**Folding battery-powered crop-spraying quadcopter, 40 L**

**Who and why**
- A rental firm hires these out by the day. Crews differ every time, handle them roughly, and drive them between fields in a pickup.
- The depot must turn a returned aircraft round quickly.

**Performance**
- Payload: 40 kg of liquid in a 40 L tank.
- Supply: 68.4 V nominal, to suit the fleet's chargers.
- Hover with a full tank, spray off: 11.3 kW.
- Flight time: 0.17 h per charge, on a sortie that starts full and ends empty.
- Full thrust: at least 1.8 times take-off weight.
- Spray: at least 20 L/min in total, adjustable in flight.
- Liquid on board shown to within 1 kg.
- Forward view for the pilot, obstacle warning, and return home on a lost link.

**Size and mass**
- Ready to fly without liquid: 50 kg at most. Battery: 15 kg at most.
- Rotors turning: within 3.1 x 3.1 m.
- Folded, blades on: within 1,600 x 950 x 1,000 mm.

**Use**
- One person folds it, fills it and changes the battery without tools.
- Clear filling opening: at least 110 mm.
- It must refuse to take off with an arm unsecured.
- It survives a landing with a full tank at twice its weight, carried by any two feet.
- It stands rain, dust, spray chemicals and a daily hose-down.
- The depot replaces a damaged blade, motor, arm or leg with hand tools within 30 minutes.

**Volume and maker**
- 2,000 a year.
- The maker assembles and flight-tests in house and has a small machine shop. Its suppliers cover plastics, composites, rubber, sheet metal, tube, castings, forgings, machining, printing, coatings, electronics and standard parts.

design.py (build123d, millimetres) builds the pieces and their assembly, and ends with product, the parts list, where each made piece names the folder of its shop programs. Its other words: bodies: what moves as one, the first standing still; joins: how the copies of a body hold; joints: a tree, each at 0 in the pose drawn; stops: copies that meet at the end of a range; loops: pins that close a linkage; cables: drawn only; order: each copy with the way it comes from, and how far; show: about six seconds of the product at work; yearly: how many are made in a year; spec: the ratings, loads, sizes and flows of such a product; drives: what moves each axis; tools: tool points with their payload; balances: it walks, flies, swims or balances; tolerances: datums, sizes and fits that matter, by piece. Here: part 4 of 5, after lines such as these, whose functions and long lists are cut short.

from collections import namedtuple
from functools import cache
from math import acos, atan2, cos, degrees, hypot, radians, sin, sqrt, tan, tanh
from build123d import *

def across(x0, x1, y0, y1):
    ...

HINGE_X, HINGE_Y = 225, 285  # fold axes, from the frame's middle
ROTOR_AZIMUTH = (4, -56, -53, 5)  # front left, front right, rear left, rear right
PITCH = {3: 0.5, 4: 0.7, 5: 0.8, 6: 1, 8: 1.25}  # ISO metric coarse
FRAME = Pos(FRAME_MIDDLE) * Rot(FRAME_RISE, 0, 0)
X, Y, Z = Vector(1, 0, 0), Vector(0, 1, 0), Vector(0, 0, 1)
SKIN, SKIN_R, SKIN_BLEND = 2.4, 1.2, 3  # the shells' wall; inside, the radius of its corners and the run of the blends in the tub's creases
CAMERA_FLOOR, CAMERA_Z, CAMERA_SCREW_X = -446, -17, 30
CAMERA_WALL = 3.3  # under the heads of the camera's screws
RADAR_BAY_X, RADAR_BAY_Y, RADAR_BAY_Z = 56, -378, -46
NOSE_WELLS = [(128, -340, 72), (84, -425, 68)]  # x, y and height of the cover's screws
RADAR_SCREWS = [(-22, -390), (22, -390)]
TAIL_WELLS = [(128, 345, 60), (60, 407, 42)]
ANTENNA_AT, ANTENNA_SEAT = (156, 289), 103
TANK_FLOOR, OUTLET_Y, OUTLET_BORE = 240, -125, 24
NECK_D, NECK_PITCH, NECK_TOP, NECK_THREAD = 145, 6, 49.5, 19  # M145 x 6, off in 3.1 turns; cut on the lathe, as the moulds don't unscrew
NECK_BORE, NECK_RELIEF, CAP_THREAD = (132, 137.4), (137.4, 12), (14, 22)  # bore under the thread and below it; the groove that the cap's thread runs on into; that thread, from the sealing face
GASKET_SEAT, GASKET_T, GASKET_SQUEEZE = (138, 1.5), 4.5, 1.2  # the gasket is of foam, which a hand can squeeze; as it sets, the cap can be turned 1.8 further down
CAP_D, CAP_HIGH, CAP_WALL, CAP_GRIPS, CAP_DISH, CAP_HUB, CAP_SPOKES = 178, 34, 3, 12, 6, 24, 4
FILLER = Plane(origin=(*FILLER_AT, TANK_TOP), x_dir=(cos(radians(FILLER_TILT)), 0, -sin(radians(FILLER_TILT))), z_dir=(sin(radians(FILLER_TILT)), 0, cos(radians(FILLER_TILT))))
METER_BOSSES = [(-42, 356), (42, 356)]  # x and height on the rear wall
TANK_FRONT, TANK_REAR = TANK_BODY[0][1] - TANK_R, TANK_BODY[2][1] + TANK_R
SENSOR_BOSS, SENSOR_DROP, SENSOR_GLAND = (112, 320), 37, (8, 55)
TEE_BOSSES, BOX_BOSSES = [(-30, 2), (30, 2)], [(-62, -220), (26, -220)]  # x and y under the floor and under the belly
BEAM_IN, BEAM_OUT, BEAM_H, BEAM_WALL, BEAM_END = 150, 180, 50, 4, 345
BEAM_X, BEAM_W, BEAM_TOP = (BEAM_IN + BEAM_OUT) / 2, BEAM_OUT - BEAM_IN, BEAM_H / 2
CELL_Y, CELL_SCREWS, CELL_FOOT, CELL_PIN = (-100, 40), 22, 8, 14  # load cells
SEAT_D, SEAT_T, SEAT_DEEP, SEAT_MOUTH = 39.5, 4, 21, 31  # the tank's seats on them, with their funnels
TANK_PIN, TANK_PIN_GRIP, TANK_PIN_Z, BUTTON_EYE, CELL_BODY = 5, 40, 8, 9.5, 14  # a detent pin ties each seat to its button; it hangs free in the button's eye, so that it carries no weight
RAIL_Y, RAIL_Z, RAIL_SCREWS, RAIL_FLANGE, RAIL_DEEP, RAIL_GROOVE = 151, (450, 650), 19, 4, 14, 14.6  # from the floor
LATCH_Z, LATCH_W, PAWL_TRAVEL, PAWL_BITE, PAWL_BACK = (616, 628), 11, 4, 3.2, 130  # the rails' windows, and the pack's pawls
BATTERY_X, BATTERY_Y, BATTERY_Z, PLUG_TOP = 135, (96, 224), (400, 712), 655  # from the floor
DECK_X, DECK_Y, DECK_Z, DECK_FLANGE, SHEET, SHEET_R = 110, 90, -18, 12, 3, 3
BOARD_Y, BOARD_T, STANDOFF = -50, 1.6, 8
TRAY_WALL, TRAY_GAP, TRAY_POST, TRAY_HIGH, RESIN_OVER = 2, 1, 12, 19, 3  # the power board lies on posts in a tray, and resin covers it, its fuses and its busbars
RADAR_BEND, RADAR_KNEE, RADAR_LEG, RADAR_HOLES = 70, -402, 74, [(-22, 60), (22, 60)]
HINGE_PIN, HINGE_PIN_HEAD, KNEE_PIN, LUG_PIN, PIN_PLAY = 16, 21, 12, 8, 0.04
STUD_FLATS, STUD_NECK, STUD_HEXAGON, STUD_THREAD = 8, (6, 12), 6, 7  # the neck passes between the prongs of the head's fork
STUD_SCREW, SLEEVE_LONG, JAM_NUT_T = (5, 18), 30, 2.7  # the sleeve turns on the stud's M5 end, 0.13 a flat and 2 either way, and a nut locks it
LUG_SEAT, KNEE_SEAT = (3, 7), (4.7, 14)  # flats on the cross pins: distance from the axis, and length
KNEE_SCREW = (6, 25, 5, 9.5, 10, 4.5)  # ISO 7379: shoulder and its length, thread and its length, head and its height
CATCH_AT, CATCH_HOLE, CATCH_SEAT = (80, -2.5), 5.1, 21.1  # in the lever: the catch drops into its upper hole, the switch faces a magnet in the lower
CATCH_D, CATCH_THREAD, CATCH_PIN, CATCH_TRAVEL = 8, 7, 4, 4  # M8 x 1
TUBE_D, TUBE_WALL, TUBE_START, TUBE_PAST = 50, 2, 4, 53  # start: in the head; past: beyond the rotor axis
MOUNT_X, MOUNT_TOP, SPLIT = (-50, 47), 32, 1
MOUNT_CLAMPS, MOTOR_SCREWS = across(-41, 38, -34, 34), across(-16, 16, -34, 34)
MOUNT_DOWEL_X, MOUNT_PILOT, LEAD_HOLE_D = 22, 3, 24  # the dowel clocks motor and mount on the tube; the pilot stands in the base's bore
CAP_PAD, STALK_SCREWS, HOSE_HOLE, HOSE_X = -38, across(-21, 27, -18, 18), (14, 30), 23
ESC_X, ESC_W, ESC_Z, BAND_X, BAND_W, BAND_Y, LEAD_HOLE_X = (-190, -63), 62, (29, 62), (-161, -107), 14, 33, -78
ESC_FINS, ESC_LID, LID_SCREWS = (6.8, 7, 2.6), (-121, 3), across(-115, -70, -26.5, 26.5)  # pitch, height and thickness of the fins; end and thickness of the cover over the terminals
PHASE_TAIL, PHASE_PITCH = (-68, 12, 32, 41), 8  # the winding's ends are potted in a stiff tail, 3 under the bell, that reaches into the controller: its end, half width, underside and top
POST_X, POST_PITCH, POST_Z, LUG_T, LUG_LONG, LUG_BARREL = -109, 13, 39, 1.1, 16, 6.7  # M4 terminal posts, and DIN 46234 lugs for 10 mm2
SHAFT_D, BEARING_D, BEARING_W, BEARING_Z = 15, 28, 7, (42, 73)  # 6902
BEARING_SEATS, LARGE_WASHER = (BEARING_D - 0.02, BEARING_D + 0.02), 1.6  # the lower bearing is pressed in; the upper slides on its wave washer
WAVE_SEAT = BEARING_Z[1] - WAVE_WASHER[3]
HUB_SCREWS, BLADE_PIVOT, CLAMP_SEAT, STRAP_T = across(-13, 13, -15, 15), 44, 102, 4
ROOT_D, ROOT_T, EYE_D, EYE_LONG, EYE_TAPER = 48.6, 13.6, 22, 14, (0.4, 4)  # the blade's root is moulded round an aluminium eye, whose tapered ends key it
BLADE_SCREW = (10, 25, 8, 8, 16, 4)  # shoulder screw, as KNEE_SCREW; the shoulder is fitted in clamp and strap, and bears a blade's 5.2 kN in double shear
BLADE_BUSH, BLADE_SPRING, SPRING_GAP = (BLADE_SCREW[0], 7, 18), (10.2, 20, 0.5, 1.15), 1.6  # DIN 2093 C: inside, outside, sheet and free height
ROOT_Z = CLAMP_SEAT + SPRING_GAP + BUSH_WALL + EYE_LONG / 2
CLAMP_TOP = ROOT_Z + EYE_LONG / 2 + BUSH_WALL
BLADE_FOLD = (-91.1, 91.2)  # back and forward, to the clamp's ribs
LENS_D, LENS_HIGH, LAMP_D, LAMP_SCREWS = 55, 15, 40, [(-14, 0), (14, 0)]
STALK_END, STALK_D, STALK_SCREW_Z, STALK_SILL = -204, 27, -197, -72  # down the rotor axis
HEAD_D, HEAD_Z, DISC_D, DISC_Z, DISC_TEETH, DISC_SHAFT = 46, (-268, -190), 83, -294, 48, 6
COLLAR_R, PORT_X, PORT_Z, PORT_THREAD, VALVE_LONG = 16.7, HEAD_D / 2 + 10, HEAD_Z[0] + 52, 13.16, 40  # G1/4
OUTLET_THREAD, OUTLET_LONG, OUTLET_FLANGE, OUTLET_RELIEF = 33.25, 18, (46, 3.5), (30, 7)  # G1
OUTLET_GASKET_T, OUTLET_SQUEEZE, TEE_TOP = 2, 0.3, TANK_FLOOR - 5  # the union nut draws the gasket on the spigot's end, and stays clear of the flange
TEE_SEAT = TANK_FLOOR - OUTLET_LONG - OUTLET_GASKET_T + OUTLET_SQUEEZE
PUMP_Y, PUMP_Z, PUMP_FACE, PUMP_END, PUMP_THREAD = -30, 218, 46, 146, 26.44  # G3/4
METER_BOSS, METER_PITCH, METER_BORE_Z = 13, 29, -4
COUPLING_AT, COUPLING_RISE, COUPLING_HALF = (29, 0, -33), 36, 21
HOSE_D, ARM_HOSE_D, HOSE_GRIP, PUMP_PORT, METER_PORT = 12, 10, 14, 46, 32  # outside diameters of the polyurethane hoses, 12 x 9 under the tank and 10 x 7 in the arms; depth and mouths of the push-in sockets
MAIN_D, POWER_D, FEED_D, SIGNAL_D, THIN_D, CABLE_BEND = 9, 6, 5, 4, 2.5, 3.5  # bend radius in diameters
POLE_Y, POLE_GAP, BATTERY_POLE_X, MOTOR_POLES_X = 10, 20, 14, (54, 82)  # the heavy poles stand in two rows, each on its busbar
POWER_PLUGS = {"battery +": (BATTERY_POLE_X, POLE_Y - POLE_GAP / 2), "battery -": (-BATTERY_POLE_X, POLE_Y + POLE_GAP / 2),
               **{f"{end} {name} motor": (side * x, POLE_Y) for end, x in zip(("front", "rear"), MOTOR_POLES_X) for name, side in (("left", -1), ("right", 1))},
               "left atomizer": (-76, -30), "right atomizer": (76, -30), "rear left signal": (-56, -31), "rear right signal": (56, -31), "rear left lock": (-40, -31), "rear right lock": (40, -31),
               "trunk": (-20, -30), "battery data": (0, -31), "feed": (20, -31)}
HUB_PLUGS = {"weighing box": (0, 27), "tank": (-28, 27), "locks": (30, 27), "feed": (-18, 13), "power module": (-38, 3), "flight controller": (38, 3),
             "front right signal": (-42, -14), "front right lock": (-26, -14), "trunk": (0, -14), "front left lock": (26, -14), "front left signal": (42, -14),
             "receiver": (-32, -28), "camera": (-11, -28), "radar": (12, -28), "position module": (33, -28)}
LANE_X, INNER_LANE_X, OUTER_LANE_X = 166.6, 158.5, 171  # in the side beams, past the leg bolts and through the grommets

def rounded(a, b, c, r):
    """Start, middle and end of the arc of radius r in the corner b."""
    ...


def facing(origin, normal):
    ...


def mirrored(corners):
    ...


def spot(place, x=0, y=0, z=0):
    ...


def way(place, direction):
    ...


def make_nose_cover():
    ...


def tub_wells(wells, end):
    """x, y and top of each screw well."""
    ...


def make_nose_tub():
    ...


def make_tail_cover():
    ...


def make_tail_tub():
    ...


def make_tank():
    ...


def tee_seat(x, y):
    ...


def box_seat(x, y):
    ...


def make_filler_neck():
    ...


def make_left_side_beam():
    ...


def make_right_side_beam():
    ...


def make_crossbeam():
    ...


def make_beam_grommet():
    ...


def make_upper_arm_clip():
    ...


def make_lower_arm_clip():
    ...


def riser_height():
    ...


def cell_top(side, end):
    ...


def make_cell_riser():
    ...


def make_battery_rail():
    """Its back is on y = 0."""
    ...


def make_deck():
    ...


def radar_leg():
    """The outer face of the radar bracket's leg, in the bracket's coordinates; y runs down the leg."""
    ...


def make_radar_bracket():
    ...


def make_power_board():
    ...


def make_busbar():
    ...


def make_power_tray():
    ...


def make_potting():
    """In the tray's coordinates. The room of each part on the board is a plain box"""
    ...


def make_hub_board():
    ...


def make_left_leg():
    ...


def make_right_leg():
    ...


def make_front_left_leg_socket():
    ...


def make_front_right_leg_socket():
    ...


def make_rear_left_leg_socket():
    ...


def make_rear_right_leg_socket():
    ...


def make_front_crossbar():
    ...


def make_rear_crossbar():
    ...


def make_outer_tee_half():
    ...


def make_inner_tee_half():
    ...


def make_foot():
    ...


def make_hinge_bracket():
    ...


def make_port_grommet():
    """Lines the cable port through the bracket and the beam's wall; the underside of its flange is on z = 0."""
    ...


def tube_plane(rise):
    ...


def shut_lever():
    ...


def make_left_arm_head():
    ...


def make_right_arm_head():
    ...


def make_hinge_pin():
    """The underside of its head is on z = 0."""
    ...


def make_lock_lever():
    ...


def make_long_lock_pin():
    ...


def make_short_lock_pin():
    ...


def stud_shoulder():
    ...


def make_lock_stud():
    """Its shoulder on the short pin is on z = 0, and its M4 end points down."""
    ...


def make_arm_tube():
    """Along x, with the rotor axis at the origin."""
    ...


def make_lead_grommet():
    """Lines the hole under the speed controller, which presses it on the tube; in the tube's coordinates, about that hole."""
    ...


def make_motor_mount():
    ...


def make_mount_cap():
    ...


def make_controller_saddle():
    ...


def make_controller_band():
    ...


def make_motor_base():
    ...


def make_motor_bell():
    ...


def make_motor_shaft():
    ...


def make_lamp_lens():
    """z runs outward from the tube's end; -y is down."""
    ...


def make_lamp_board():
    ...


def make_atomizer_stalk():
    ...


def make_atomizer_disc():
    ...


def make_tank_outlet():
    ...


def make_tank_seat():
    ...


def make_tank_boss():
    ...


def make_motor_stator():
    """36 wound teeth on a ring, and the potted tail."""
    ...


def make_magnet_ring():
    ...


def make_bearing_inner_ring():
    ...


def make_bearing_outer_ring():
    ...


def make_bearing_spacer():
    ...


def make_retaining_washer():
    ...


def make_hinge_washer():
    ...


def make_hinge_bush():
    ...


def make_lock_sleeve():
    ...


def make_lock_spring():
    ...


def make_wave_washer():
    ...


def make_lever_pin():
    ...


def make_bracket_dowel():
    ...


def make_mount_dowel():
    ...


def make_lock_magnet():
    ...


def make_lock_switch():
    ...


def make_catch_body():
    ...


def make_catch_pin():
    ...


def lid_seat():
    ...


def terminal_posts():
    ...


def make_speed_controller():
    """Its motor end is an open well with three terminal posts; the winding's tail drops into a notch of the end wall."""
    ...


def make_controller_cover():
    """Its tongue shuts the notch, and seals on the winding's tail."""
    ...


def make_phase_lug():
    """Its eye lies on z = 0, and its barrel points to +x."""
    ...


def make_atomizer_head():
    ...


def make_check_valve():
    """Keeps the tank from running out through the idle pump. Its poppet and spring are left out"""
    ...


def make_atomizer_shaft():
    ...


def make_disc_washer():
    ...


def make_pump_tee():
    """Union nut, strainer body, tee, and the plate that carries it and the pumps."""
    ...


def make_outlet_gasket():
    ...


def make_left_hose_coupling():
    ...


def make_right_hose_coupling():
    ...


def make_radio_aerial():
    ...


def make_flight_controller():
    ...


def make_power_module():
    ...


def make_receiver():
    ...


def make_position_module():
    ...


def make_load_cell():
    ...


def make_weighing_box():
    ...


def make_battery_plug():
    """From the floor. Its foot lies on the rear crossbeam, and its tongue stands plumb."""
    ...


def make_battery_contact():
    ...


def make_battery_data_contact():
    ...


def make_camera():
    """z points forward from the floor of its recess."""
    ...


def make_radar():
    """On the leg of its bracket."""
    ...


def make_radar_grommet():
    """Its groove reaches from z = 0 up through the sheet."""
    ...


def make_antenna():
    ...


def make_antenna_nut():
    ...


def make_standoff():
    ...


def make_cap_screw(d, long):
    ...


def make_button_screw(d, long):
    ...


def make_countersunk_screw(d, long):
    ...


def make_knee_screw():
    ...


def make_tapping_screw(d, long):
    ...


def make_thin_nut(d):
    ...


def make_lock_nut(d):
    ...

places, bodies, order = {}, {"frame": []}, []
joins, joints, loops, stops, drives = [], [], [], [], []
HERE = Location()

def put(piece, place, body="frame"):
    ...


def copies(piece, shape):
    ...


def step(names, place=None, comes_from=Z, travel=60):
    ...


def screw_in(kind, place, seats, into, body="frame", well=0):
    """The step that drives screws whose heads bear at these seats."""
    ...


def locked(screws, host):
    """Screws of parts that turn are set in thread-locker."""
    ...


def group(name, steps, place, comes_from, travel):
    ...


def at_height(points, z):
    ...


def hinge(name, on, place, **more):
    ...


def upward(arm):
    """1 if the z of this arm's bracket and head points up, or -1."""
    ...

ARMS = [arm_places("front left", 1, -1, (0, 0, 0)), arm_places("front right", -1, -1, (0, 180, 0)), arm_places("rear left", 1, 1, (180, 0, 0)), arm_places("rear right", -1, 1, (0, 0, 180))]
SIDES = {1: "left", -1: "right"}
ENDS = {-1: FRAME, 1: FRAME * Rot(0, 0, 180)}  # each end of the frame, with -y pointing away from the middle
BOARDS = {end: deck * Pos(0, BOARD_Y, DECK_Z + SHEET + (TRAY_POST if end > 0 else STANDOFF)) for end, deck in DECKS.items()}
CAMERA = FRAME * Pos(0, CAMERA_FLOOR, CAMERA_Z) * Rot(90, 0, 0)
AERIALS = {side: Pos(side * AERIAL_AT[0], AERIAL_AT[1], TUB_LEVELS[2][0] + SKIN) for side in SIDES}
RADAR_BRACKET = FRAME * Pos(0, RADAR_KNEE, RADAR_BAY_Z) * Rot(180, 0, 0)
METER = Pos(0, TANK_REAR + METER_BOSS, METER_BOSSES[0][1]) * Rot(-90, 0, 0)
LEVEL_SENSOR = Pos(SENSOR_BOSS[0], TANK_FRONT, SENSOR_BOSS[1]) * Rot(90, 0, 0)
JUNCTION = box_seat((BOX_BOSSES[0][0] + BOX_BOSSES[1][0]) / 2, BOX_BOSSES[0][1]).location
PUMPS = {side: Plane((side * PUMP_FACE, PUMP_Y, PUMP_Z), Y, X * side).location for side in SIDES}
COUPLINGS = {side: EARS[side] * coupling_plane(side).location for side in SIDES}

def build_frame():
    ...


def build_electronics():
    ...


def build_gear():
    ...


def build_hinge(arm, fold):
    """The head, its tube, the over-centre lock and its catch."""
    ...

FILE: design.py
def build_motor(arm, tube, rotor):
    """Motor, mount, controller and lamp."""
    body, spins, tip = f"{arm.name} arm", f"{arm.name} rotor", arm.tip
    base, stator = put("Motor base", tip, body), put("Motor stator", tip, body)
    bell, magnets, shaft = put("Motor bell", rotor, spins), put("Magnet ring", rotor, spins), put("Motor shaft", rotor, spins)
    bearings = [[put("Bearing outer ring", tip * Pos(0, 0, z), body), put("Bearing inner ring", tip * Pos(0, 0, z), spins)] for z in BEARING_Z]
    mount, cap, pin = put("Motor mount", tip, body), put("Mount cap", tip, body), put("Mount dowel", tip * Pos(MOUNT_DOWEL_X, 0, TUBE_D / 2 - TUBE_WALL), body)
    saddle, bands = put("Controller saddle", tip, body), [put("Controller band", tip * Pos(x, 0), body) for x in BAND_X]
    grommet = put("Lead grommet", tip * Pos(LEAD_HOLE_X, 0), body)
    order.extend([step(grommet, tip, Z, 15), step(saddle, tip, Z, 40), step(put("Speed controller", tip, body), tip, Z, 40), step(bands, tip, -Z, 40),
                  screw_in("Cap screw M4x45", tip, at_height(across(*BAND_X, -BAND_Y, BAND_Y), -5), Z, body)])
    order.extend(group(f"{arm.name} motor", [
        step(base), step(bearings[0], tip, -Z, 20), step(put("Bearing spacer", tip * Pos(0, 0, BEARING_Z[0] + BEARING_W), spins), tip, Z, 35),
        step(put("Wave washer", tip * Pos(0, 0, WAVE_SEAT), body), tip, Z, 10), step(bearings[1], tip, Z, 10), step(stator, tip, Z, 45),
        *group(f"{arm.name} bell", [step(bell), step(magnets, tip, -Z, 35), step(shaft, tip, Z, 50)], tip, Z, 50),
        step(put("Retaining washer", tip * Pos(0, 0, BEARING_Z[0] - LARGE_WASHER), spins), tip, -Z, 15), locked(screw_in("Button screw M6x12", tip, [(0, 0, BEARING_Z[0] - LARGE_WASHER)], Z, spins), shaft),
        *group(f"{arm.name} mount", [step(mount), step(pin, tip, Z, 14)], tip, -Z, 20), screw_in("Cap screw M5x40", tip, at_height(MOTOR_SCREWS, SPLIT), Z, body)], tip, Z, 40))
    order.extend([step(cap, tip, -Z, 40), screw_in("Cap screw M5x16", tip, at_height(MOUNT_CLAMPS, -7), Z, body),
                  step([put("Phase lug", tip * Pos(*at, POST_Z), body) for at in terminal_posts()], tip, Z, 25), screw_in("Cap screw M4x8", tip, at_height(terminal_posts(), POST_Z + LUG_T), -Z, body, 12),
                  step(put("Controller cover", tip, body), tip, Z, 15), screw_in("Button screw M3x8", tip, at_height(LID_SCREWS, lid_seat() + ESC_LID[1]), -Z, body)])
    lamp = tip * Pos(TUBE_PAST, 0) * Plane.YZ.location
    lens = put("Lamp lens", lamp, body)
    order.extend(group(f"{arm.name} lamp", [step(lens), step(put("Lamp board", lamp * Pos(0, 0, -BOARD_T), body), lamp, -Z, 15),
                                            screw_in("Tapping screw 2.9x9.5", lamp, at_height(LAMP_SCREWS, -BOARD_T), Z, body)], lamp, Z, 15))
    # The lens is glued with sealant, which shuts the tube's end.
    joins.extend([[stator, base, "glue"], [magnets, bell, "glue"], [shaft, bell, "press"], [lens, tube, "glue"], [bearings[0][0], base, "press"], [pin, mount, "press"], [grommet, tube, "press"],
                  *[[half, tube, "clamp"] for half in (mount, cap, saddle, *bands)]])
    hinge(spins, body, tip)
    drives.append({"joint": spins, "by": [stator, magnets], "rated": 11, "peak": 24, "speed": 3300 * 6})


def build_rotor(arm, rotor):
    spins, clamp = f"{arm.name} rotor", put("Blade clamp", rotor, f"{arm.name} rotor")
    swing, screws = sorted(angle * arm.side * arm.end for angle in BLADE_FOLD), []
    order.append(step(clamp, rotor, Z, 20))
    for k in (0, 1):
        pivot, name = rotor * Rot(0, 0, 180 * k) * Pos(BLADE_PIVOT, 0), f"{arm.name} blade {k + 1}"
        springs = [put("Blade spring", pivot * facing((0, 0, CLAMP_SEAT + SPRING_GAP / 2), Z * side).location, spins) for side in (-1, 1)]
        eye, wing = (put(piece, pivot * Pos(0, 0, ROOT_Z), name) for piece in ("Blade eye", "CCW blade" if arm.side == arm.end else "CW blade"))
        bushes = [put("Blade bush", pivot * facing((0, 0, ROOT_Z + side * EYE_LONG / 2), Z * side).location, name) for side in (1, -1)]
        screws.append(put("Blade screw", pivot * Pos(0, 0, CLAMP_TOP + STRAP_T), spins))
        order.extend([*[step(spring, rotor, Z, 20) for spring in springs], *group(name, [step(eye), step(wing, rotor, Z, 20), step(bushes[0], rotor, Z, 10), step(bushes[1], rotor, -Z, 10)], rotor, Z, 20)])
        joins.extend([[wing, eye, "overmould"], *[[bush, eye, "press"] for bush in bushes]])
        hinge(name, spins, pivot, range=swing, holds_by=[springs[1], bushes[1]])
        stops.extend({"joint": name, "at": angle, "between": [wing, clamp]} for angle in swing)
    order.extend([step(put("Blade strap", rotor * Pos(0, 0, CLAMP_TOP), spins), rotor, Z, 20), screw_in("Cap screw M4x40", rotor, at_height(HUB_SCREWS, CLAMP_TOP + STRAP_T), -Z, spins),
                  locked(step(screws, rotor, Z, 35), clamp)])


def build_atomizer(arm):
    body, spins, tip = f"{arm.name} arm", f"{SIDES[arm.side]} atomizer", arm.tip
    unit = [put("Atomizer head", tip, body), put("Atomizer shaft", tip, spins)]
    order.extend([step(put("Atomizer stalk", tip, body), tip, -Z, 20), screw_in("Cap screw M4x12", tip, at_height(STALK_SCREWS, CAP_PAD - 4), Z, body), step(unit, tip, -Z, 25),
                  screw_in("Button screw M4x40", tip, [(0, COLLAR_R, STALK_SCREW_Z)], -Y, body), step(put("Lock nut M4", tip * facing((0, -COLLAR_R, STALK_SCREW_Z), -Y).location, body), tip, -Y, 12),
                  step(put("Check valve", tip * Pos(PORT_X, 0, PORT_Z), body), tip, Z, 12),
                  step(put("Atomizer disc", tip * Pos(0, 0, DISC_Z), spins), tip, -Z, 15), step(put("Disc washer", tip * Pos(0, 0, DISC_Z - 0.8), spins), tip, -Z, 5),
                  locked(screw_in("Button screw M3x8", tip, [(0, 0, DISC_Z - 0.8)], Z, spins), unit[1])])
    hinge(spins, body, tip * facing((0, 0, HEAD_Z[0]), -Z).location)
    drives.append({"joint": spins, "by": unit, "rated": 0.3, "peak": 0.5, "speed": 12000 * 6})


def build_tubs():
    camera = [step(put("Camera", CAMERA), CAMERA, Z, 50), screw_in("Button screw M3x8", CAMERA, [(x, 0, -CAMERA_WALL) for x in (-CAMERA_SCREW_X, CAMERA_SCREW_X)], Z)]
    tub, aerials = put("Nose tub", FRAME), [put("Radio aerial", AERIALS[side]) for side in SIDES]
    joins.extend([aerial, tub, "glue"] for aerial in aerials)
    order.extend([*group("nose tub", [step(tub), *camera, step(aerials, FRAME, Z, 150)], FRAME, -Z, 150), step(put("Tail tub", FRAME), FRAME, -Z, 150)])
    order.extend(screw_in("Cap screw M4x10", FRAME, [(x, y, z - 1.25 * SKIN) for x, y, z in tub_wells([], end)], Z, well=70) for end in ENDS)


def build_radar():
    face = RADAR_BRACKET * radar_leg().location
    bracket, grommet = put("Radar bracket", RADAR_BRACKET), put("Radar grommet", RADAR_BRACKET * Pos(0, RADAR_KNEE - RADAR_SCREWS[0][1]))
    joins.append([grommet, bracket, "snap"])
    order.extend(group("radar", [step(bracket), step(grommet, FRAME, Z, 10), step(put("Radar", face), face, -Z, 20), screw_in("Button screw M4x8", face, at_height(RADAR_HOLES, SHEET), -Z)], FRAME, -Z, 60))
    order.append(screw_in("Tapping screw 4.2x13", FRAME, at_height(RADAR_SCREWS, RADAR_BAY_Z - SHEET), Z))


def build_covers():
    """They go on when every lead is plugged in."""
    seats = [FRAME * Pos(side * ANTENNA_AT[0], ANTENNA_AT[1], ANTENNA_SEAT) for side in SIDES]
    antennas = [step([put("Antenna", seat) for seat in seats], FRAME, Z, 15), step([put("Antenna nut", seat * Pos(0, 0, -SKIN - 3)) for seat in seats], FRAME, -Z, 15)]
    order.extend([step(put("Nose cover", FRAME), FRAME, Z, 100), *group("tail cover", [step(put("Tail cover", FRAME)), *antennas], FRAME, Z, 100)])
    order.extend(screw_in("Tapping screw 4.2x16", FRAME, [(x, y, z - 1.25 * SKIN) for x, y, z in mirrored(wells)], Z, well=way_in) for wells, way_in in ((NOSE_WELLS, 420), (TAIL_WELLS, 150)))


def build_tank():
    tank, neck, outlet = put("Tank", HERE), put("Filler neck", FILLER), put("Tank outlet", Pos(0, OUTLET_Y, TANK_FLOOR))
    walls = [*[Pos(x, TANK_REAR, z) * Rot(-90, 0, 0) for x, z in METER_BOSSES], LEVEL_SENSOR, *[tee_seat(*at).location for at in TEE_BOSSES], *[box_seat(*at).location for at in BOX_BOSSES]]
    bosses, tops = [put("Tank boss", wall) for wall in walls], [cell_top(side, k) for side in SIDES for k in (0, 1)]
    seats = [put("Tank seat", Pos(top) * Rot(180, 0, 0)) for top in tops]
    steps = [step(tank), step(neck, HERE, Z, 20), step([outlet, *seats], HERE, -Z, 20), *[step(boss, wall, Z, 20) for boss, wall in zip(bosses, walls)],
             *group("pump tee", [step(put("Pump tee", HERE)), step(put("Outlet gasket", Pos(0, OUTLET_Y, TEE_SEAT)), HERE, Z, 20)], HERE, -Z, 30),
             step(put("Level sensor", LEVEL_SENSOR), HERE, -Y, 20), step(put("Flow meter", METER), METER, Z, 20), step(put("Tank junction", JUNCTION), JUNCTION, Z, 20),
             *[screw_in("Tapping screw 3.5x13", wall, [(0, 0, METER_BOSS + 3)], -Z) for wall in walls]]
    for side, place in PUMPS.items():
        name = f"{SIDES[side]} pump"
        unit = [put("Pump housing", place), put("Pump impeller", place, name)]
        steps.append(step(unit, place, Z, 25))
        hinge(name, "frame", place * Pos(0, 0, 40))
        drives.append({"joint": name, "by": unit, "rated": 0.15, "peak": 0.3, "speed": 9000 * 6})
    order.extend(group("tank", steps, HERE, Z, 520))
    joins.extend([*[[fitting, tank, "weld"] for fitting in (neck, outlet, *bosses, *seats)], *[[seat, f"Load cell-{k}", "rests"] for k, seat in enumerate(seats, 1)]])
    for seat, top in zip(seats, tops):
        pin = put("Tank pin", Plane(top + Vector(0, SEAT_D / 2, -TANK_PIN_Z), X, Y))
        order.append(step(pin, HERE, Y, TANK_PIN_GRIP + 8))
        joins.append([pin, seat, "snap"])
    mouth = FILLER.location * Pos(0, 0, NECK_TOP + GASKET_T - GASKET_SQUEEZE)
    cap, gasket = put("Filler cap", mouth, "cap"), put("Cap gasket", mouth * Pos(0, 0, -GASKET_T), "cap")
    vent = put("Vent valve", mouth, "cap")
    order.extend(group("cap", [step(cap), step(gasket, mouth, -Z, 35), step(vent, mouth, Z, 20)], mouth, Z, 40))
    joins.extend([[gasket, cap, "press"], [vent, cap, "snap"]])
    joints.append({"name": "cap", "type": "screw", "on": "frame", "moves": "cap", "at": mouth.position, "axis": way(mouth, Z), "pitch": NECK_PITCH,
                   "range": [0, 360 * (CAP_THREAD[1] - GASKET_T + GASKET_SQUEEZE) / NECK_PITCH], "comes_out": True})


def build_battery():
    """The pack hangs on the rails' ends, and its two pawls spring into their windows. The linkage by which its handle draws them is inside the pack, and left out"""
    pack, pawls = put("Battery", HERE, "battery"), {f"{name} pawl": side for side, name in SIDES.items()}
    aside = {put("Battery pawl", Pos(0, RAIL_Y) * Rot(0, 0, 90 - 90 * side), name): -X * (side * PAWL_TRAVEL) for name, side in pawls.items()}
    order.append(step([pack, *aside], HERE, Z, 330) | {"aside": aside})
    joints.append({"name": "battery", "type": "slide", "on": "frame", "moves": "battery", "at": (0, RAIL_Y, RAIL_Z[1]), "axis": Z, "range": [0, 200], "comes_out": True,
                   "after": dict.fromkeys(pawls, PAWL_TRAVEL), "holds_by": ["Battery pawl-1", "Battery rail-1"]})
    joints.extend({"name": name, "type": "slide", "on": "battery", "moves": name, "at": (side * BATTERY_X, RAIL_Y, LATCH_Z[1]), "axis": -X * side, "range": [0, PAWL_TRAVEL]} for name, side in pawls.items())


build_frame()
build_electronics()
build_tubs()
build_gear()
ROTORS, STOWED = [], {}
for arm, azimuth in zip(ARMS, ROTOR_AZIMUTH):
    outward = way(arm.tip, X)
    turned = azimuth - degrees(atan2(outward.Y, outward.X))
    ROTORS.append(arm.tip * Rot(0, 0, turned))
    # To fold, the blades are laid together: in front back along the tube, behind on past its end.
    trail = (180 + 6 * arm.side if arm.end < 0 else -20 * arm.side) - 90 - turned
    stowed = {f"{arm.name} rotor": (trail + 180) % 360 - 180, f"{arm.name} blade 1": 86, f"{arm.name} blade 2": -86}
    STOWED.update(stowed)
    build_motor(arm, build_hinge(arm, stowed), ROTORS[-1])
    if arm.end > 0:
        build_atomizer(arm)
build_radar()
build_tank()
build_covers()
build_battery()
for arm, rotor in zip(ARMS, ROTORS):
    build_rotor(arm, rotor)


# Rails and what they feed:
#   68.4 V (78.3 V full), 185 A in hover with a full tank, 140 A over a sortie and 590 A at most: battery, anti-spark blade connector, 25 mm2 leads, busbars of the power board. From there
#     four speed controllers, 41 A each in hover and 142 A peak, by 10 mm2 leads with single sleeved 8 mm bullets, which pass every grommet. Each controller makes its own
#     logic supply and 12 V for its lamp, and drives its motor by three 10 mm2 phase leads, 65 A in hover, whose lugs are screwed to posts under its cover;
#     two atomizers, 7.3 A each behind 10 A fuses; two pumps, 2.6 A each behind 3 A fuses, through feed, hub board and the tank's junction box;
#     and the power module, 1.2 A behind a 3 A fuse that feeds nothing else. The five ceramic fuses break 10 kA at 125 V DC, where the pack gives 3 kA at most.
#   12 V flight, 3 A: power module, hub board. It feeds receiver, position module and the 5 V converter, all inside the nose.
#   12 V payload, 3 A, limited apart from it: camera, radar, weighing box (four load cells) and the tank's junction box, each branch behind a resettable fuse.
#   5 V, 2 A: the flight controller, and behind a resettable fuse the four lock switches, which are its inputs.
#   The flight CAN bus joins flight controller, speed controllers, battery, receiver and position module; the payload CAN bus joins the rest. The video goes from camera to receiver by a lead of its own.
#   The plug's four data poles are CAN high and low, ground, and a sense pole that tells the pack that it is seated. It reports its cells' voltages, current, temperature and charge.
#   While the aircraft is armed the pack only warns, and opens for nothing but a short circuit. At 30% charge the aircraft flies home; at 15%, or on a weak or hot cell, it lands.
#   The tank's junction box is the spray controller. It reads flow meter and level sensor, and sets each pump's speed by a PWM core in its lead; without the flight controller's command both pumps stand.
#   The power board is potted in its tray and the hub board varnished; their sockets are sealed, and the heavy poles have boots.
#   Leads end at the face of their unit or socket; the battery leads' lugs, plugs, boots and cable ties aren't drawn
#   There are no brakes or encoders. On a lost link the aircraft hovers, then flies home and lands. An open lock forbids arming; in the air it only warns and calls for a landing.
#   Only the handset's guarded motor cut, or disarming on the ground, stops the controllers.
cables = []


def on(place, *points, body="frame"):
    return [(body, spot(place, *point)) for point in points]


def lead(d, *runs, finish="black rubber", bend=CABLE_BEND):
    """A cable along these corners, bent round each."""
    corners = [corner for run in runs for corner in run]
    headings = [(b[1] - a[1]).normalized() for a, b in zip(corners, corners[1:])]
    through = [[*corners[0], headings[0]]]
    for k, (body, corner) in enumerate(corners[1:-1]):
        start, middle, end = rounded(corners[k][1], corner, corners[k + 2][1], bend * d)
        arc = [[body, start, headings[k]], [body, middle, (headings[k] + headings[k + 1]).normalized()], [body, end, headings[k + 1]]]
        through += arc if headings[k].get_angle(headings[k + 1]) > 50 else arc[::2]
    cables.append({"d": d, "finish": finish, "through": [*through, [*corners[-1], headings[-1]]]})


def plug(end, name, high=40, aside=0):
    """Down into a board's socket."""
    x, y = (POWER_PLUGS if end > 0 else HUB_PLUGS)[name]
    return on(BOARDS[end], (x, y + aside, high), (x, y + aside, BOARD_T + (RESIN_OVER if end > 0 else 0) + 0.5))


def along_beam(side, *points):
    return on(FRAME, *[(side * x, y, z) for x, y, z in points])


def through_hinge(arm, v, z):
    """From the tube, past its cross screw and the hinge pin, into the side beam; z is up."""
    body, up = f"{arm.name} arm", upward(arm)
    socket = arm.head * tube_plane(arm.side).location
    return on(socket, (v, up * z * 1.15, 130), (v, up * z * 1.15, 14), body=body) + on(arm.corner, (-3.5, 19.5, up * z), (-27, 1, up * z * 0.55))

def wire_arm(arm):
    body, side, end, low = f"{arm.name} arm", arm.side, arm.end, ESC_Z[0]
    in_arm = lambda *points: on(arm.tip, *points, body=body)
    for pole, colour in ((1, "red rubber"), (-1, "black rubber")):
        z = pole * 3.1
        beam = [(LANE_X, -HINGE_Y, z), (LANE_X, 266, z), (INNER_LANE_X, 296, z), (INNER_LANE_X, 372, z)] if end < 0 else [(OUTER_LANE_X - 1, HINGE_Y, z), (OUTER_LANE_X - 1, 368, z), (118, 362 - z, 30)]
        lead(POWER_D, in_arm((LEAD_HOLE_X + 2, z, low), (LEAD_HOLE_X + 2, z, 4)), through_hinge(arm, 7, pole * 7.2), along_beam(side, *beam),
             plug(1, f"{arm.name} motor", 56, -pole * POLE_GAP / 2), finish=colour)
    lane = lambda z: along_beam(side, (OUTER_LANE_X, end * HINGE_Y, z), (OUTER_LANE_X, end * 364, z))
    lead(SIGNAL_D, in_arm((LEAD_HOLE_X - 5, 0, low), (LEAD_HOLE_X - 5, 0, 12)), through_hinge(arm, 1, 10.5), lane(7.5), plug(end, f"{arm.name} signal"))
    end_x, z0, mouth, z1 = PHASE_TAIL[0], sum(PHASE_TAIL[2:]) / 2, POST_X + LUG_LONG, POST_Z + LUG_BARREL / 2
    for k in (-1, 0, 1):
        lead(POWER_D, in_arm((end_x, k * PHASE_PITCH, z0), (end_x - 6, k * PHASE_PITCH, z0), (mouth + 6, k * POST_PITCH, z1), (mouth, k * POST_PITCH, z1)))
    lead(THIN_D, in_arm((LEAD_HOLE_X + 7.5, 0, low), (LEAD_HOLE_X + 7.5, 0, 12), (-30, 0, 20.5), (26, 0, 20.5), (36, 0, 11), (TUBE_PAST - BOARD_T, 0, 11)))
    down, (x, y, _), across_beam = -upward(arm), spot(shut_lever(), *CATCH_AT), LANE_X - 1 if end > 0 else OUTER_LANE_X
    tail = down * (CATCH_SEAT + 8)
    lead(THIN_D, on(arm.head, (x - CATCH_D / 2, y, tail), (x - 16, y, tail), (30, -36, down * 17), (14, -24, down * 16), (13, 12, down * 16), body=body),
         on(arm.corner, (-8, 15, down * 15.5), (-26, -5, down * 5)), along_beam(side, (across_beam, end * (HINGE_Y + 5), -6), (across_beam, end * 362, -8)), plug(end, f"{arm.name} lock", 48))
    if end > 0:
        lead(SIGNAL_D, in_arm((6, 0, STALK_END), (6, 0, -12)), through_hinge(arm, 1, -10.5), lane(-7.5), plug(1, f"{SIDES[side]} atomizer"))
        socket = arm.head * tube_plane(side).location
        lead(ARM_HOSE_D, in_arm((PORT_X, 0, PORT_Z + VALVE_LONG - HOSE_GRIP), (PORT_X, 0, -150), (HOSE_X, 0, -100), (HOSE_X, 0, 12), (-40, 0, 12), (-64, side * 14, 0), (-150, side * 14, -6)),
             on(socket, (-14, -side * 8, 34), (8, side, 9), body=body), on(arm.corner, (8, 16, 0), (-32, 22, 0), (-33, 68, 0)),
             on(COUPLINGS[side], (0, 0, 44), (0, 0, COUPLING_HALF - HOSE_GRIP)), finish="white rubber", bend=3.1)


def wire_body():
    for pole, x, colour in (("+", -BATTERY_POLE_X, "red rubber"), ("-", BATTERY_POLE_X, "black rubber")):
        lead(MAIN_D, on(HERE, (x, 286, 636)), plug(1, f"battery {pole}", 48), finish=colour, bend=3.1)
    lead(SIGNAL_D, on(HERE, (0, 286, 644)), plug(1, "battery data", 52))
    for side, name, d in ((1, "trunk", SIGNAL_D), (-1, "feed", FEED_D)):
        lead(d, plug(-1, name)[::-1], along_beam(side, *[(LANE_X - 0.9, end * 366, 8.3) for end in (-1, 1)]), plug(1, name))
        lead(THIN_D, along_beam(side, (*ANTENNA_AT, ANTENNA_SEAT - 10), (*ANTENNA_AT, 48), (INNER_LANE_X, 360, 36), (INNER_LANE_X, 360, -8.3), (INNER_LANE_X, 300, -8.3), (LANE_X - 1.4, 274, -8.3),
                                (LANE_X - 1.4, -358, -8.3), (135, -358, -26 if side > 0 else -34)), on(FRAME, *([(-100, -356, -36), (-20, -352, -36)] if side < 0 else []), (78 + 25 * side, -352, -26)))
        for y, z in ((CELL_Y[0], 0), (CELL_Y[1], riser_height())):
            lane = -HINGE_Y + (12 if z else 8)
            lead(THIN_D, along_beam(side, (BEAM_IN + 1, y - 4, BEAM_TOP + z + 10), (BEAM_IN - 4, y - 12, BEAM_TOP + z + 9), (BEAM_IN - 4, y - 50, BEAM_TOP + (0 if z else 4)),
                                    (BEAM_IN - 4, lane, BEAM_TOP + 7), (32, lane, BEAM_TOP + 12)))
        pump, (x, y, z) = PUMP_FACE + 15, spot(METER, side * METER_PITCH / 2, 0, METER_BORE_Z)
        lead(HOSE_D, on(HERE, (side * pump, PUMP_Y + PUMP_PORT - HOSE_GRIP, PUMP_Z), (side * pump, y, PUMP_Z), (x, y, z - 52), (x, y, z - METER_PORT + HOSE_GRIP)))
        lead(HOSE_D, on(HERE, (x, y, z + METER_PORT - HOSE_GRIP), (x, y, 452), (side * 194, y, 452)), on(COUPLINGS[side], (0, 0, -34), (0, 0, HOSE_GRIP - COUPLING_HALF)), finish="white rubber")
        lead(THIN_D, on(FRAME, (-76 + 8 * side, -319, -25), (-76 + 8 * side, -308, -25), (-76 + 8 * side, -308, -50)), on(AERIALS[side], (0, 20, 18), (0, 20, 4)))
    front, gland, middle = TANK_FRONT - SIGNAL_D / 2 - 0.3, TANK_FRONT - SENSOR_GLAND[0], JUNCTION.position.X
    lead(POWER_D, plug(-1, "tank", 52)[::-1], on(FRAME, (-62, -HINGE_Y - 10, 46)), on(HERE, (-62, -254, 548), (middle, -254, 414)), on(JUNCTION, (0, 13, 9)))
    for x, tail in ((-38, [(-38, front, 262), (-70, front, 238), (-112, front, 232), (-128, PUMP_Y - 24, PUMP_Z)]),  # the pumps, and the level sensor
                    (-16, [(-16, front, 266), (12, front, 240), (112, front, 232), (128, PUMP_Y - 24, PUMP_Z)]), (2, [(2, front, 268), (24, front - 1, 249), (SENSOR_BOSS[0], gland, 249), (SENSOR_BOSS[0], gland, SENSOR_BOSS[1] - SENSOR_GLAND[1])])):
        lead(SIGNAL_D, on(JUNCTION, (x - middle, -13, 9)), on(HERE, (x, front - 14, 388), (x, front, 366), *tail))
    lead(SIGNAL_D, on(JUNCTION, (-18, 13, 9), (-18, 32, 9)), on(HERE, (-146, -226, 404), (-146, 98, 356)), on(METER, (-METER_PITCH / 2 - 14, 0, 10)))
    deck = DECK_Z + SHEET
    for name, high, *points in (("weighing box", 44, (0, -HINGE_Y - 17, 36)), ("flight controller", 50, (70, -353, 46), (70, -353, deck + 24)), ("locks", 50, (70, -335, 46), (70, -335, deck + 24)),
                                ("power module", 50, (-70, -353, 46), (-70, -353, deck + 20)), ("receiver", 36, (-76, -404, 28), (-76, -404, -25), (-76, -371, -25)),
                                ("position module", 36, (78, -404, 28), (78, -404, -26), (78, -378, -26)), ("camera", 36, (2, -420, 28), (2, -420, CAMERA_Z), (2, CAMERA_FLOOR, CAMERA_Z)),
                                ("radar", 36, (12, -406, 28), (10, -406, -22), (0, -390, -34), (0, -390, -66), (0, -411, -72))):
        lead(THIN_D if name in ("radar", "receiver", "position module", "locks") else SIGNAL_D, plug(-1, name, high)[::-1], on(FRAME, *points))
    lead(SIGNAL_D, on(FRAME, (-2.2, CAMERA_FLOOR, CAMERA_Z), (-2.2, -424, CAMERA_Z), (-64, -404, -25), (-64, -371, -25)))  # video
    rim, over = CAP_D / 2 + 12, NECK_TOP + 8
    lead(SIGNAL_D, on(FILLER.location * Rot(0, 0, 40), (12, 0, over - 4), (45, 0, over), (rim, 0, over), body="cap"), on(FILLER.location * Rot(0, 0, 40), (rim, 0, 18), (NECK_D / 2 + 1, 0, 18)))  # the cap's tether


for arm in ARMS:
    wire_arm(arm)
wire_body()


# ---- What each piece is
def made(material, finish, **more):
    return {"material": material, "finish": finish, **more}


def bought(name, grams=None, finish="black plastic", **more):
    return {"bought": name, "finish": finish, **({"grams": grams} if grams else {}), **more}


def thread(male, d, start, end, pitch=None):
    return {"male": male, "d": d, "pitch": pitch or PITCH[d], "from": list(start), "to": list(end)}


BLACK, GREY, WHITE = "#17181a paint", "#9aa0ab paint", "#dcdde4 plastic"
CAST, NYLON, STAINLESS = made("aluminium A380", BLACK), made("PA6-GF30", "#1c1d1f plastic"), made("stainless steel 303", "stainless steel")
PROFILE, TUBING = made("aluminium 6063-T6", "black anodised aluminium"), made("aluminium 6061-T6", BLACK)
MOTOR_KIT = "frameless outrunner motor kit 105 x 22, 60 KV, 68 V, 3100 W rated, 9700 W peak, with potted lead outlet"
ATOMIZER = "centrifugal atomizer motor with driver, CAN, 380 KV, 68 V 500 W, IPX6"
PUMP = "brushless pump motor with driver, impeller and volute, 68 V 150 W, limited to 2.6 A, PWM speed input, off without a signal, 12 L/min, 12 mm push-in outlet"
PLUNGER = "mini index plunger M8x1, pin 4, travel 4, spring 4 to 10 N, no rest position, stainless"
CONNECTOR = "anti-spark battery blade connector, sealed, opposed silvered contacts, 300 A, 600 A for 10 s, with four data poles"
PACK = "lithium polymer smart battery pack 18S 30 Ah 68.4 V with protection board, thermistor, CAN management that warns and does not cut out in flight, and two sprung pawls"
LINED_STEEL, BARREL_THREAD = "mild steel strip with sintered bronze and PTFE lining", thread(True, CATCH_D, (0, 0, 0), (0, 0, -CATCH_THREAD), 1)
pieces = {
    **dict.fromkeys(("Left side beam", "Right side beam", "Crossbeam"), PROFILE),
    **dict.fromkeys(("Left leg", "Right leg", "Front crossbar", "Rear crossbar"), TUBING),
    **dict.fromkeys(("Hinge bracket", "Left arm head", "Right arm head", "Lock lever", "Motor mount", "Mount cap", "Motor base", "Motor bell", "Blade clamp",
                     "Front left leg socket", "Front right leg socket", "Rear left leg socket", "Rear right leg socket"), CAST),
    **dict.fromkeys(("Cell riser", "Battery rail", "Outer tee half", "Inner tee half", "Controller saddle", "Controller band", "Atomizer stalk"), NYLON),
    **dict.fromkeys(("CW blade", "CCW blade"), made("PA6-GF30", "#4a4c50 plastic")),
    "Blade eye": made("aluminium 6061-T6", "black anodised aluminium"),
    **dict.fromkeys(("Long lock pin", "Motor shaft"), STAINLESS),
    "Hinge pin": made("stainless steel 420", "stainless steel"),
    "Short lock pin": {**STAINLESS, "threads": [thread(False, 4, (LUG_SEAT[0], 0, 0), (-LUG_PIN / 2, 0, 0))]},
    "Lock stud": {**STAINLESS, "threads": [thread(True, 4, (0, 0, -1.5), (0, 0, -STUD_THREAD)), thread(True, STUD_SCREW[0], (0, 0, stud_shoulder() + 1.5), (0, 0, stud_shoulder() + STUD_SCREW[1]))]},
    **dict.fromkeys(("Nose cover", "Nose tub", "Tail cover", "Tail tub"), made("PC-ABS", GREY)),
    **dict.fromkeys(("Upper arm clip", "Lower arm clip"), made("TPU", "#1c1d1f plastic")),  # a hard grade, Shore 70 D
    **dict.fromkeys(("Beam grommet", "Port grommet", "Lead grommet", "Foot"), made("rubber EPDM", "black rubber")),
    **dict.fromkeys(("Deck", "Radar bracket", "Blade strap"), made("aluminium 5052-H32", "black anodised aluminium")),
    **dict.fromkeys(("Power board", "Hub board"), made("FR4", "green plastic")),
    "Busbar": made("copper", "tin"),
    "Power tray": made("PA6-GF30 V0", "#1c1d1f plastic"),
    "Potting": bought("polyurethane potting resin, two-part, UL94 V0, 20 kV/mm, poured under vacuum", 250, "#26272a plastic", material="resin"),
    "Lamp board": made("FR4", "white plastic"),
    **dict.fromkeys(("Tank", "Tank boss"), made("HDPE", WHITE)),
    "Tank seat": made("HDPE", "#1c1d1f plastic"),
    "Filler neck": made("HDPE", WHITE, threads=[thread(True, NECK_D, (0, 0, NECK_TOP), (0, 0, NECK_TOP - NECK_THREAD), NECK_PITCH)]),
    "Filler cap": made("PP", "#151617 plastic", threads=[thread(False, NECK_D, (0, 0, -CAP_THREAD[1]), (0, 0, -CAP_THREAD[0]), NECK_PITCH)]),
    "Tank outlet": made("HDPE", WHITE, threads=[thread(True, OUTLET_THREAD, (0, 0, -OUTLET_RELIEF[1]), (0, 0, -OUTLET_LONG), 2.309)]),  # G1
    "Lamp lens": made("PC", "clear"),
    "Atomizer disc": made("acetal (POM)", "#2a2b2d plastic"),
    "Arm tube": bought("carbon fibre tube 50 x 46, cut and drilled", 360, "#2c2a29 plastic", material="carbon fibre"),
    "Motor stator": bought(MOTOR_KIT, 800, "copper"),
    "Magnet ring": bought(MOTOR_KIT, 200, "steel"),
    "Bearing inner ring": {"bought": "BEARING 6902"},
    "Bearing outer ring": {"bought": "BEARING 6902"},
    "Bearing spacer": bought("spacer sleeve 15 x 18 x 24", 5, "aluminium", material="aluminium"),
    "Retaining washer": bought("large washer ISO7093 M6, stainless", 3, "stainless steel", material="stainless steel 304"),
    "Hinge washer": bought("extra large washer ISO7094 M6, stainless", 5.5, "stainless steel", material="stainless steel 304"),
    "Disc washer": bought("large washer ISO7093 M3, stainless", 0.4, "stainless steel", material="stainless steel 304"),
    "Hinge bush": bought("flanged composite bush 16 x 18 x 12, flange 24", 6.4, "tin-plated steel", material=LINED_STEEL),
    "Blade bush": bought("flanged composite bush 10 x 12 x 7, flange 18", 2.87, "tin-plated steel", material=LINED_STEEL),
    "Blade spring": bought("disc spring DIN 2093 C, 20 x 10.2 x 0.5, 254 N, stainless", 0.91, "stainless steel", material="stainless spring steel 301", flexible=True),
    "Lock spring": bought("disc spring pack, 6 sets of 3 nested DIN 2093 A 12.5 x 6.2 x 0.7, stainless, free length 14.4, 1.8 kN at 13.05", 9.2, "stainless steel", material="stainless spring steel 301"),
    "Lock sleeve": bought("hexagon coupling nut M5 x 30, 8 across flats, stainless", 9, "stainless steel", material="stainless steel 303", threads=[thread(False, STUD_SCREW[0], (0, 0, 0), (0, 0, SLEEVE_LONG))]),
    "Wave washer": bought("wave spring washer for a 28 mm bearing seat, 27.6 x 23 x 0.3, 40 N", 0.43, "bright steel", material="spring steel", flexible=True),
    **{name: bought(f"{kind} {d} x {long}, M{size}, 12.9, zinc flake", grams, "zinc steel", material="alloy steel 12.9", threads=[thread(True, size, (0, 0, -long - 2), (0, 0, -long - end))])
       for name, kind, grams, (d, long, size, end, *_) in (("Knee screw", "shoulder screw ISO 7379", 9.3, KNEE_SCREW), ("Blade screw", "low-head shoulder screw", 24, BLADE_SCREW))},
    "Catch body": bought(PLUNGER, 4, "stainless steel", material="stainless steel 303", threads=[BARREL_THREAD]),
    "Catch pin": bought(PLUNGER, 4),
    "Mount dowel": {"bought": "ISO2338 6x12", "finish": "stainless steel"},
    "Bracket dowel": {"bought": "ISO2338 6x12", "finish": "stainless steel"},
    "Lever pin": {"bought": "ISO2338 6x24", "finish": "stainless steel"},
    "Lock magnet": {"bought": "MAGNET 5x3"},
    "Lock switch": bought("Hall switch M8 x 1, 5 V, IP67, side lead", 6, threads=[BARREL_THREAD]),
    "Speed controller": bought("speed controller, potted, field-oriented, 68 V 150 A, CAN, own logic supply and protected 12 V lamp output, three insulated M4 phase posts", 370, BLACK, material="aluminium",
                               threads=[*[thread(False, 4, (*at, ESC_Z[0]), (*at, ESC_Z[0] + 12)) for at in across(*BAND_X, -BAND_Y, BAND_Y)],
                                        *[thread(False, 4, (*at, POST_Z), (*at, POST_Z - 8)) for at in terminal_posts()], *[thread(False, 3, (*at, lid_seat()), (*at, lid_seat() - 6.6)) for at in LID_SCREWS]]),
    "Controller cover": bought("finned terminal cover with its gasket, as supplied with the controller", 40, BLACK, material="aluminium"),
    "Phase lug": bought("ring lug DIN 46234, M4, 10 mm2, tinned", 2.2, "tin", material="copper"),
    "Atomizer head": bought(ATOMIZER, 370, "#232427 plastic", threads=[thread(False, PORT_THREAD, (PORT_X, 0, PORT_Z), (PORT_X, 0, PORT_Z - 11), 1.337)]),
    "Atomizer shaft": bought(ATOMIZER, 14, "stainless steel", threads=[thread(False, 3, (0, 0, DISC_Z + 0.3), (0, 0, DISC_Z + 10.3))]),
    "Pump housing": bought(PUMP, 360, threads=[thread(True, PUMP_THREAD, (0, 0, 0), (0, 0, -14), 1.814)]),
    "Pump impeller": bought(PUMP, 20, "white plastic"),
    "Pump tee": bought("pump tee with strainer, mounting plate and gasketed union nuts, G1 to 2 x G3/4", 165, material="PP",
                       threads=[thread(False, OUTLET_THREAD, (0, OUTLET_Y, TEE_TOP), (0, OUTLET_Y, TEE_SEAT), 2.309),
                                *[thread(False, PUMP_THREAD, (side * PUMP_FACE, PUMP_Y, PUMP_Z), (side * (PUMP_FACE - 18), PUMP_Y, PUMP_Z), 1.814) for side in SIDES]]),
    "Flow meter": bought("twin flow meter 12 V, two pulse outputs, 0.5 to 15 L/min each, 12 mm push-in ports", 130),
    "Level sensor": bought("capacitive level sensor 12 V, NPN output, with mounting ear", 12),
    **dict.fromkeys(("Left hose coupling", "Right hose coupling"), bought("reducing push-in coupling, 12 to 10 mm hose, on a swivel mounting ear", 25)),
    "Cap gasket": bought("flat sealing ring 130 x 138.5 x 4.5, closed-cell FKM foam", 2.3, "black rubber", material="FKM foam"),
    "Outlet gasket": bought("flat sealing ring 24 x 30 x 2, FKM", 1, "black rubber", material="rubber FKM"),
    "Tank pin": bought("detent pin 5 x 40 with knob, stainless, 12 kN double shear", 14, "stainless steel", material="stainless steel 304"),
    "Tank junction": bought("spray controller, potted, 12 V, CAN node: two PWM pump outputs with the pumps' 68 V feeds, two flow inputs, one level input; sealed 8-pole plug, four leads", 45, WHITE),
    "Vent valve": bought("duckbill vent valve for a 9 mm hole, FKM, opens at 3 mbar", 1, "black rubber", material="rubber FKM"),
    "Check valve": bought("anti-drip check valve, G1/4 to 10 mm push-in, opens at 0.3 bar", 20, material="PP", threads=[thread(True, PORT_THREAD, (0, 0, 0), (0, 0, -8), 1.337)]),
    "Load cell": bought("load cell 50 kg, with cross-drilled swivel button", 70),
    "Weighing box": bought("load cell junction box 12 V, CAN", 70),
    "Battery": bought(PACK, 13484, "#a3a7b0 plastic"),
    "Battery pawl": bought(PACK, 8, "stainless steel"),
    "Battery plug": bought(CONNECTOR, 180),
    "Battery contact": bought(CONNECTOR, 1.3, "silver", material="beryllium copper", flexible=True),
    "Battery data contact": bought(CONNECTOR, 0.2, "silver", material="beryllium copper", flexible=True),
    "Flight controller": bought("flight controller, sealed, 5 V 5 W, two CAN buses", 110, "#2a2b2d plastic"),
    "Power module": bought("power module, potted, 20 to 150 V in, two separately limited outputs of 12 V 3 A", 100),
    "Receiver": bought("radio and video link, sealed, 12 V 3 W, CAN, Ethernet video input", 45),
    "Radio aerial": bought("flat 2.4 GHz aerial, self-adhesive, with coaxial lead", 6),
    "Position module": bought("satellite positioning module, two antennas, 12 V 2 W", 70),
    "Antenna": bought("satellite helix antenna, M12 stud", 40, GREY, threads=[thread(True, 12, (0, 0, 0), (0, 0, -10), 1)]),
    "Antenna nut": bought("panel nut M12 x 1", 2, "brass", material="brass", threads=[thread(False, 12, (0, 0, 0), (0, 0, 3), 1)]),
    "Camera": bought("camera with two lamps 12 V 8 W, Ethernet video output", 110, "#111213 plastic", threads=[thread(False, 3, (x, 0, 0), (x, 0, 8)) for x in (-CAMERA_SCREW_X, CAMERA_SCREW_X)]),
    "Radar": bought("obstacle radar 12 V 3 W, CAN", 190, "#35343b plastic", threads=[thread(False, 4, (*at, 0), (*at, -9)) for at in RADAR_HOLES]),
    "Radar grommet": bought("push-in rubber grommet for a 16 mm hole, 16 x 12, 3 mm panel", 1.2, "black rubber", material="rubber"),
    "Standoff": bought("male-female hexagon standoff M3 x 8 + 6", 1.5, "brass", material="brass", threads=[thread(True, 3, (0, 0, 0), (0, 0, -6)), thread(False, 3, (0, 0, STANDOFF), (0, 0, 1))]),
}
STANDARDS = {"Cap screw": "ISO4762", "Button screw": "ISO7380", "Countersunk screw": "ISO10642", "Tapping screw": "TAPPING", "Lock nut": "ISO10511", "Thin nut": "ISO4035"}
for name in places:
    kind, _, size = name.rpartition(" ")
    if kind in STANDARDS:
        pieces[name] = {"bought": f"{STANDARDS[kind]} {size}", "finish": "stainless steel"}
    elif "bought" not in pieces[name]:
        pieces[name] = {"folder": name.lower().replace(" ", "_"), **pieces[name]}


if __name__ == "__main__":
    assembly = Compound(children=[
        *copies("Left side beam", make_left_side_beam()),  # Left side beam
        *copies("Crossbeam", make_crossbeam()),  # Crossbeam
        *copies("Right side beam", make_right_side_beam()),  # Right side beam
        *copies("Hinge bracket", make_hinge_bracket()),  # Hinge bracket
        *copies("Bracket dowel", make_bracket_dowel()),  # Bracket dowel
        *copies("Port grommet", make_port_grommet()),  # Port grommet
        *copies("Cap screw M6x55", make_cap_screw(6, 55)),  # Cap screw M6x55
        *copies("Beam grommet", make_beam_grommet()),  # Beam grommet
        *copies("Upper arm clip", make_upper_arm_clip()),  # Upper arm clip
        *copies("Cap screw M4x12", make_cap_screw(4, 12)),  # Cap screw M4x12
        *copies("Lower arm clip", make_lower_arm_clip()),  # Lower arm clip
        *copies("Battery rail", make_battery_rail()),  # Battery rail
        *copies("Button screw M4x8", make_button_screw(4, 8)),  # Button screw M4x8
        *copies("Load cell", make_load_cell()),  # Load cell
        *copies("Cap screw M4x16", make_cap_screw(4, 16)),  # Cap screw M4x16
        *copies("Cell riser", make_cell_riser()),  # Cell riser
        *copies("Cap screw M4x40", make_cap_screw(4, 40)),  # Cap screw M4x40
        *copies("Left hose coupling", make_left_hose_coupling()),  # Left hose coupling
        *copies("Cap screw M4x10", make_cap_screw(4, 10)),  # Cap screw M4x10
        *copies("Right hose coupling", make_right_hose_coupling()),  # Right hose coupling
        *copies("Weighing box", make_weighing_box()),  # Weighing box
        *copies("Battery plug", make_battery_plug()),  # Battery plug
        *copies("Battery contact", make_battery_contact()),  # Battery contact
        *copies("Battery data contact", make_battery_data_contact()),  # Battery data contact
        *copies("Deck", make_deck()),  # Deck
        *copies("Standoff", make_standoff()),  # Standoff
        *copies("Hub board", make_hub_board()),  # Hub board
        *copies("Cap screw M3x6", make_cap_screw(3, 6)),  # Cap screw M3x6
        *copies("Power board", make_power_board()),  # Power board
        *copies("Busbar", make_busbar()),  # Busbar
        *copies("Power tray", make_power_tray()),  # Power tray
        *copies("Potting", make_potting()),  # Potting
        *copies("Cap screw M3x25", make_cap_screw(3, 25)),  # Cap screw M3x25
        *copies("Flight controller", make_flight_controller()),  # Flight controller
        *copies("Power module", make_power_module()),  # Power module
        *copies("Receiver", make_receiver()),  # Receiver
        *copies("Position module", make_position_module()),  # Position module
        *copies("Camera", make_camera()),  # Camera
        *copies("Button screw M3x8", make_button_screw(3, 8)),  # Button screw M3x8
        *copies("Radio aerial", make_radio_aerial()),  # Radio aerial
        *copies("Nose tub", make_nose_tub()),  # Nose tub
        *copies("Tail tub", make_tail_tub()),  # Tail tub
        *copies("Left leg", make_left_leg()),  # Left leg
        *copies("Foot", make_foot()),  # Foot
        *copies("Front left leg socket", make_front_left_leg_socket()),  # Front left leg socket
        *copies("Countersunk screw M4x40", make_countersunk_screw(4, 40)),  # Countersunk screw M4x40
        *copies("Rear left leg socket", make_rear_left_leg_socket()),  # Rear left leg socket
        *copies("Cap screw M6x60", make_cap_screw(6, 60)),  # Cap screw M6x60
        *copies("Right leg", make_right_leg()),  # Right leg
        *copies("Front right leg socket", make_front_right_leg_socket()),  # Front right leg socket
        *copies("Rear right leg socket", make_rear_right_leg_socket()),  # Rear right leg socket
        *copies("Front crossbar", make_front_crossbar()),  # Front crossbar
        *copies("Outer tee half", make_outer_tee_half()),  # Outer tee half
        *copies("Inner tee half", make_inner_tee_half()),  # Inner tee half
        *copies("Button screw M4x45", make_button_screw(4, 45)),  # Button screw M4x45
        *copies("Button screw M4x40", make_button_screw(4, 40)),  # Button screw M4x40
        *copies("Lock nut M4", make_lock_nut(4)),  # Lock nut M4
        *copies("Rear crossbar", make_rear_crossbar()),  # Rear crossbar
        *copies("Left arm head", make_left_arm_head()),  # Left arm head
        *copies("Arm tube", make_arm_tube()),  # Arm tube
        *copies("Hinge bush", make_hinge_bush()),  # Hinge bush
        *copies("Catch body", make_catch_body()),  # Catch body
        *copies("Catch pin", make_catch_pin()),  # Catch pin
        *copies("Lock switch", make_lock_switch()),  # Lock switch
        *copies("Countersunk screw M5x60", make_countersunk_screw(5, 60)),  # Countersunk screw M5x60
        *copies("Hinge pin", make_hinge_pin()),  # Hinge pin
        *copies("Hinge washer", make_hinge_washer()),  # Hinge washer
        *copies("Retaining washer", make_retaining_washer()),  # Retaining washer
        *copies("Button screw M6x12", make_button_screw(6, 12)),  # Button screw M6x12
        *copies("Lock stud", make_lock_stud()),  # Lock stud
        *copies("Thin nut M5", make_thin_nut(5)),  # Thin nut M5
        *copies("Lock sleeve", make_lock_sleeve()),  # Lock sleeve
        *copies("Lock lever", make_lock_lever()),  # Lock lever
        *copies("Lock magnet", make_lock_magnet()),  # Lock magnet
        *copies("Lever pin", make_lever_pin()),  # Lever pin
        *copies("Short lock pin", make_short_lock_pin()),  # Short lock pin
        *copies("Long lock pin", make_long_lock_pin()),  # Long lock pin
        *copies("Lock spring", make_lock_spring()),  # Lock spring
        *copies("Knee screw", make_knee_screw()),  # Knee screw
        *copies("Motor base", make_motor_base()),  # Motor base
        *copies("Motor stator", make_motor_stator()),  # Motor stator
        *copies("Motor bell", make_motor_bell()),  # Motor bell
        *copies("Magnet ring", make_magnet_ring()),  # Magnet ring
        *copies("Motor shaft", make_motor_shaft()),  # Motor shaft
        *copies("Bearing outer ring", make_bearing_outer_ring()),  # Bearing outer ring
        *copies("Bearing inner ring", make_bearing_inner_ring()),  # Bearing inner ring
        *copies("Motor mount", make_motor_mount()),  # Motor mount
        *copies("Mount cap", make_mount_cap()),  # Mount cap
        *copies("Bearing spacer", make_bearing_spacer()),  # Bearing spacer
        *copies("Wave washer", make_wave_washer()),  # Wave washer
        *copies("Mount dowel", make_mount_dowel()),  # Mount dowel
        *copies("Cap screw M5x40", make_cap_screw(5, 40)),  # Cap screw M5x40
        *copies("Lead grommet", make_lead_grommet()),  # Lead grommet
        *copies("Cap screw M5x16", make_cap_screw(5, 16)),  # Cap screw M5x16
        *copies("Controller saddle", make_controller_saddle()),  # Controller saddle
        *copies("Controller band", make_controller_band()),  # Controller band
        *copies("Speed controller", make_speed_controller()),  # Speed controller
        *copies("Controller cover", make_controller_cover()),  # Controller cover
        *copies("Phase lug", make_phase_lug()),  # Phase lug
        *copies("Cap screw M4x8", make_cap_screw(4, 8)),  # Cap screw M4x8
        *copies("Cap screw M4x45", make_cap_screw(4, 45)),  # Cap screw M4x45
        *copies("Lamp lens", make_lamp_lens()),  # Lamp lens
        *copies("Lamp board", make_lamp_board()),  # Lamp board
        *copies("Tapping screw 2.9x9.5", make_tapping_screw(2.9, 9.5)),  # Tapping screw 2.9x9.5
        *copies("Right arm head", make_right_arm_head()),  # Right arm head
        *copies("Atomizer head", make_atomizer_head()),  # Atomizer head
        *copies("Atomizer shaft", make_atomizer_shaft()),  # Atomizer shaft
        *copies("Atomizer stalk", make_atomizer_stalk()),  # Atomizer stalk
        *copies("Check valve", make_check_valve()),  # Check valve
        *copies("Atomizer disc", make_atomizer_disc()),  # Atomizer disc
        *copies("Disc washer", make_disc_washer()),  # Disc washer
        *copies("Antenna", make_antenna()),  # Antenna
        *copies("Antenna nut", make_antenna_nut()),  # Antenna nut
        *copies("Nose cover", make_nose_cover()),  # Nose cover
        *copies("Tail cover", make_tail_cover()),  # Tail cover
        *copies("Tapping screw 4.2x16", make_tapping_screw(4.2, 16)),  # Tapping screw 4.2x16
        *copies("Radar bracket", make_radar_bracket()),  # Radar bracket
        *copies("Radar grommet", make_radar_grommet()),  # Radar grommet
        *copies("Radar", make_radar()),  # Radar
        *copies("Tapping screw 4.2x13", make_tapping_screw(4.2, 13)),  # Tapping screw 4.2x13
        *copies("Tank", make_tank()),  # Tank
        *copies("Filler neck", make_filler_neck()),  # Filler neck
        *copies("Tank outlet", make_tank_outlet()),  # Tank outlet
        *copies("Tank boss", make_tank_boss()),  # Tank boss
        *copies("Tank seat", make_tank_seat()),  # Tank seat
        *copies("Pump tee", make_pump_tee()),  # Pump tee
        *copies("Outlet gasket", make_outlet_gasket()),  # Outlet gasket
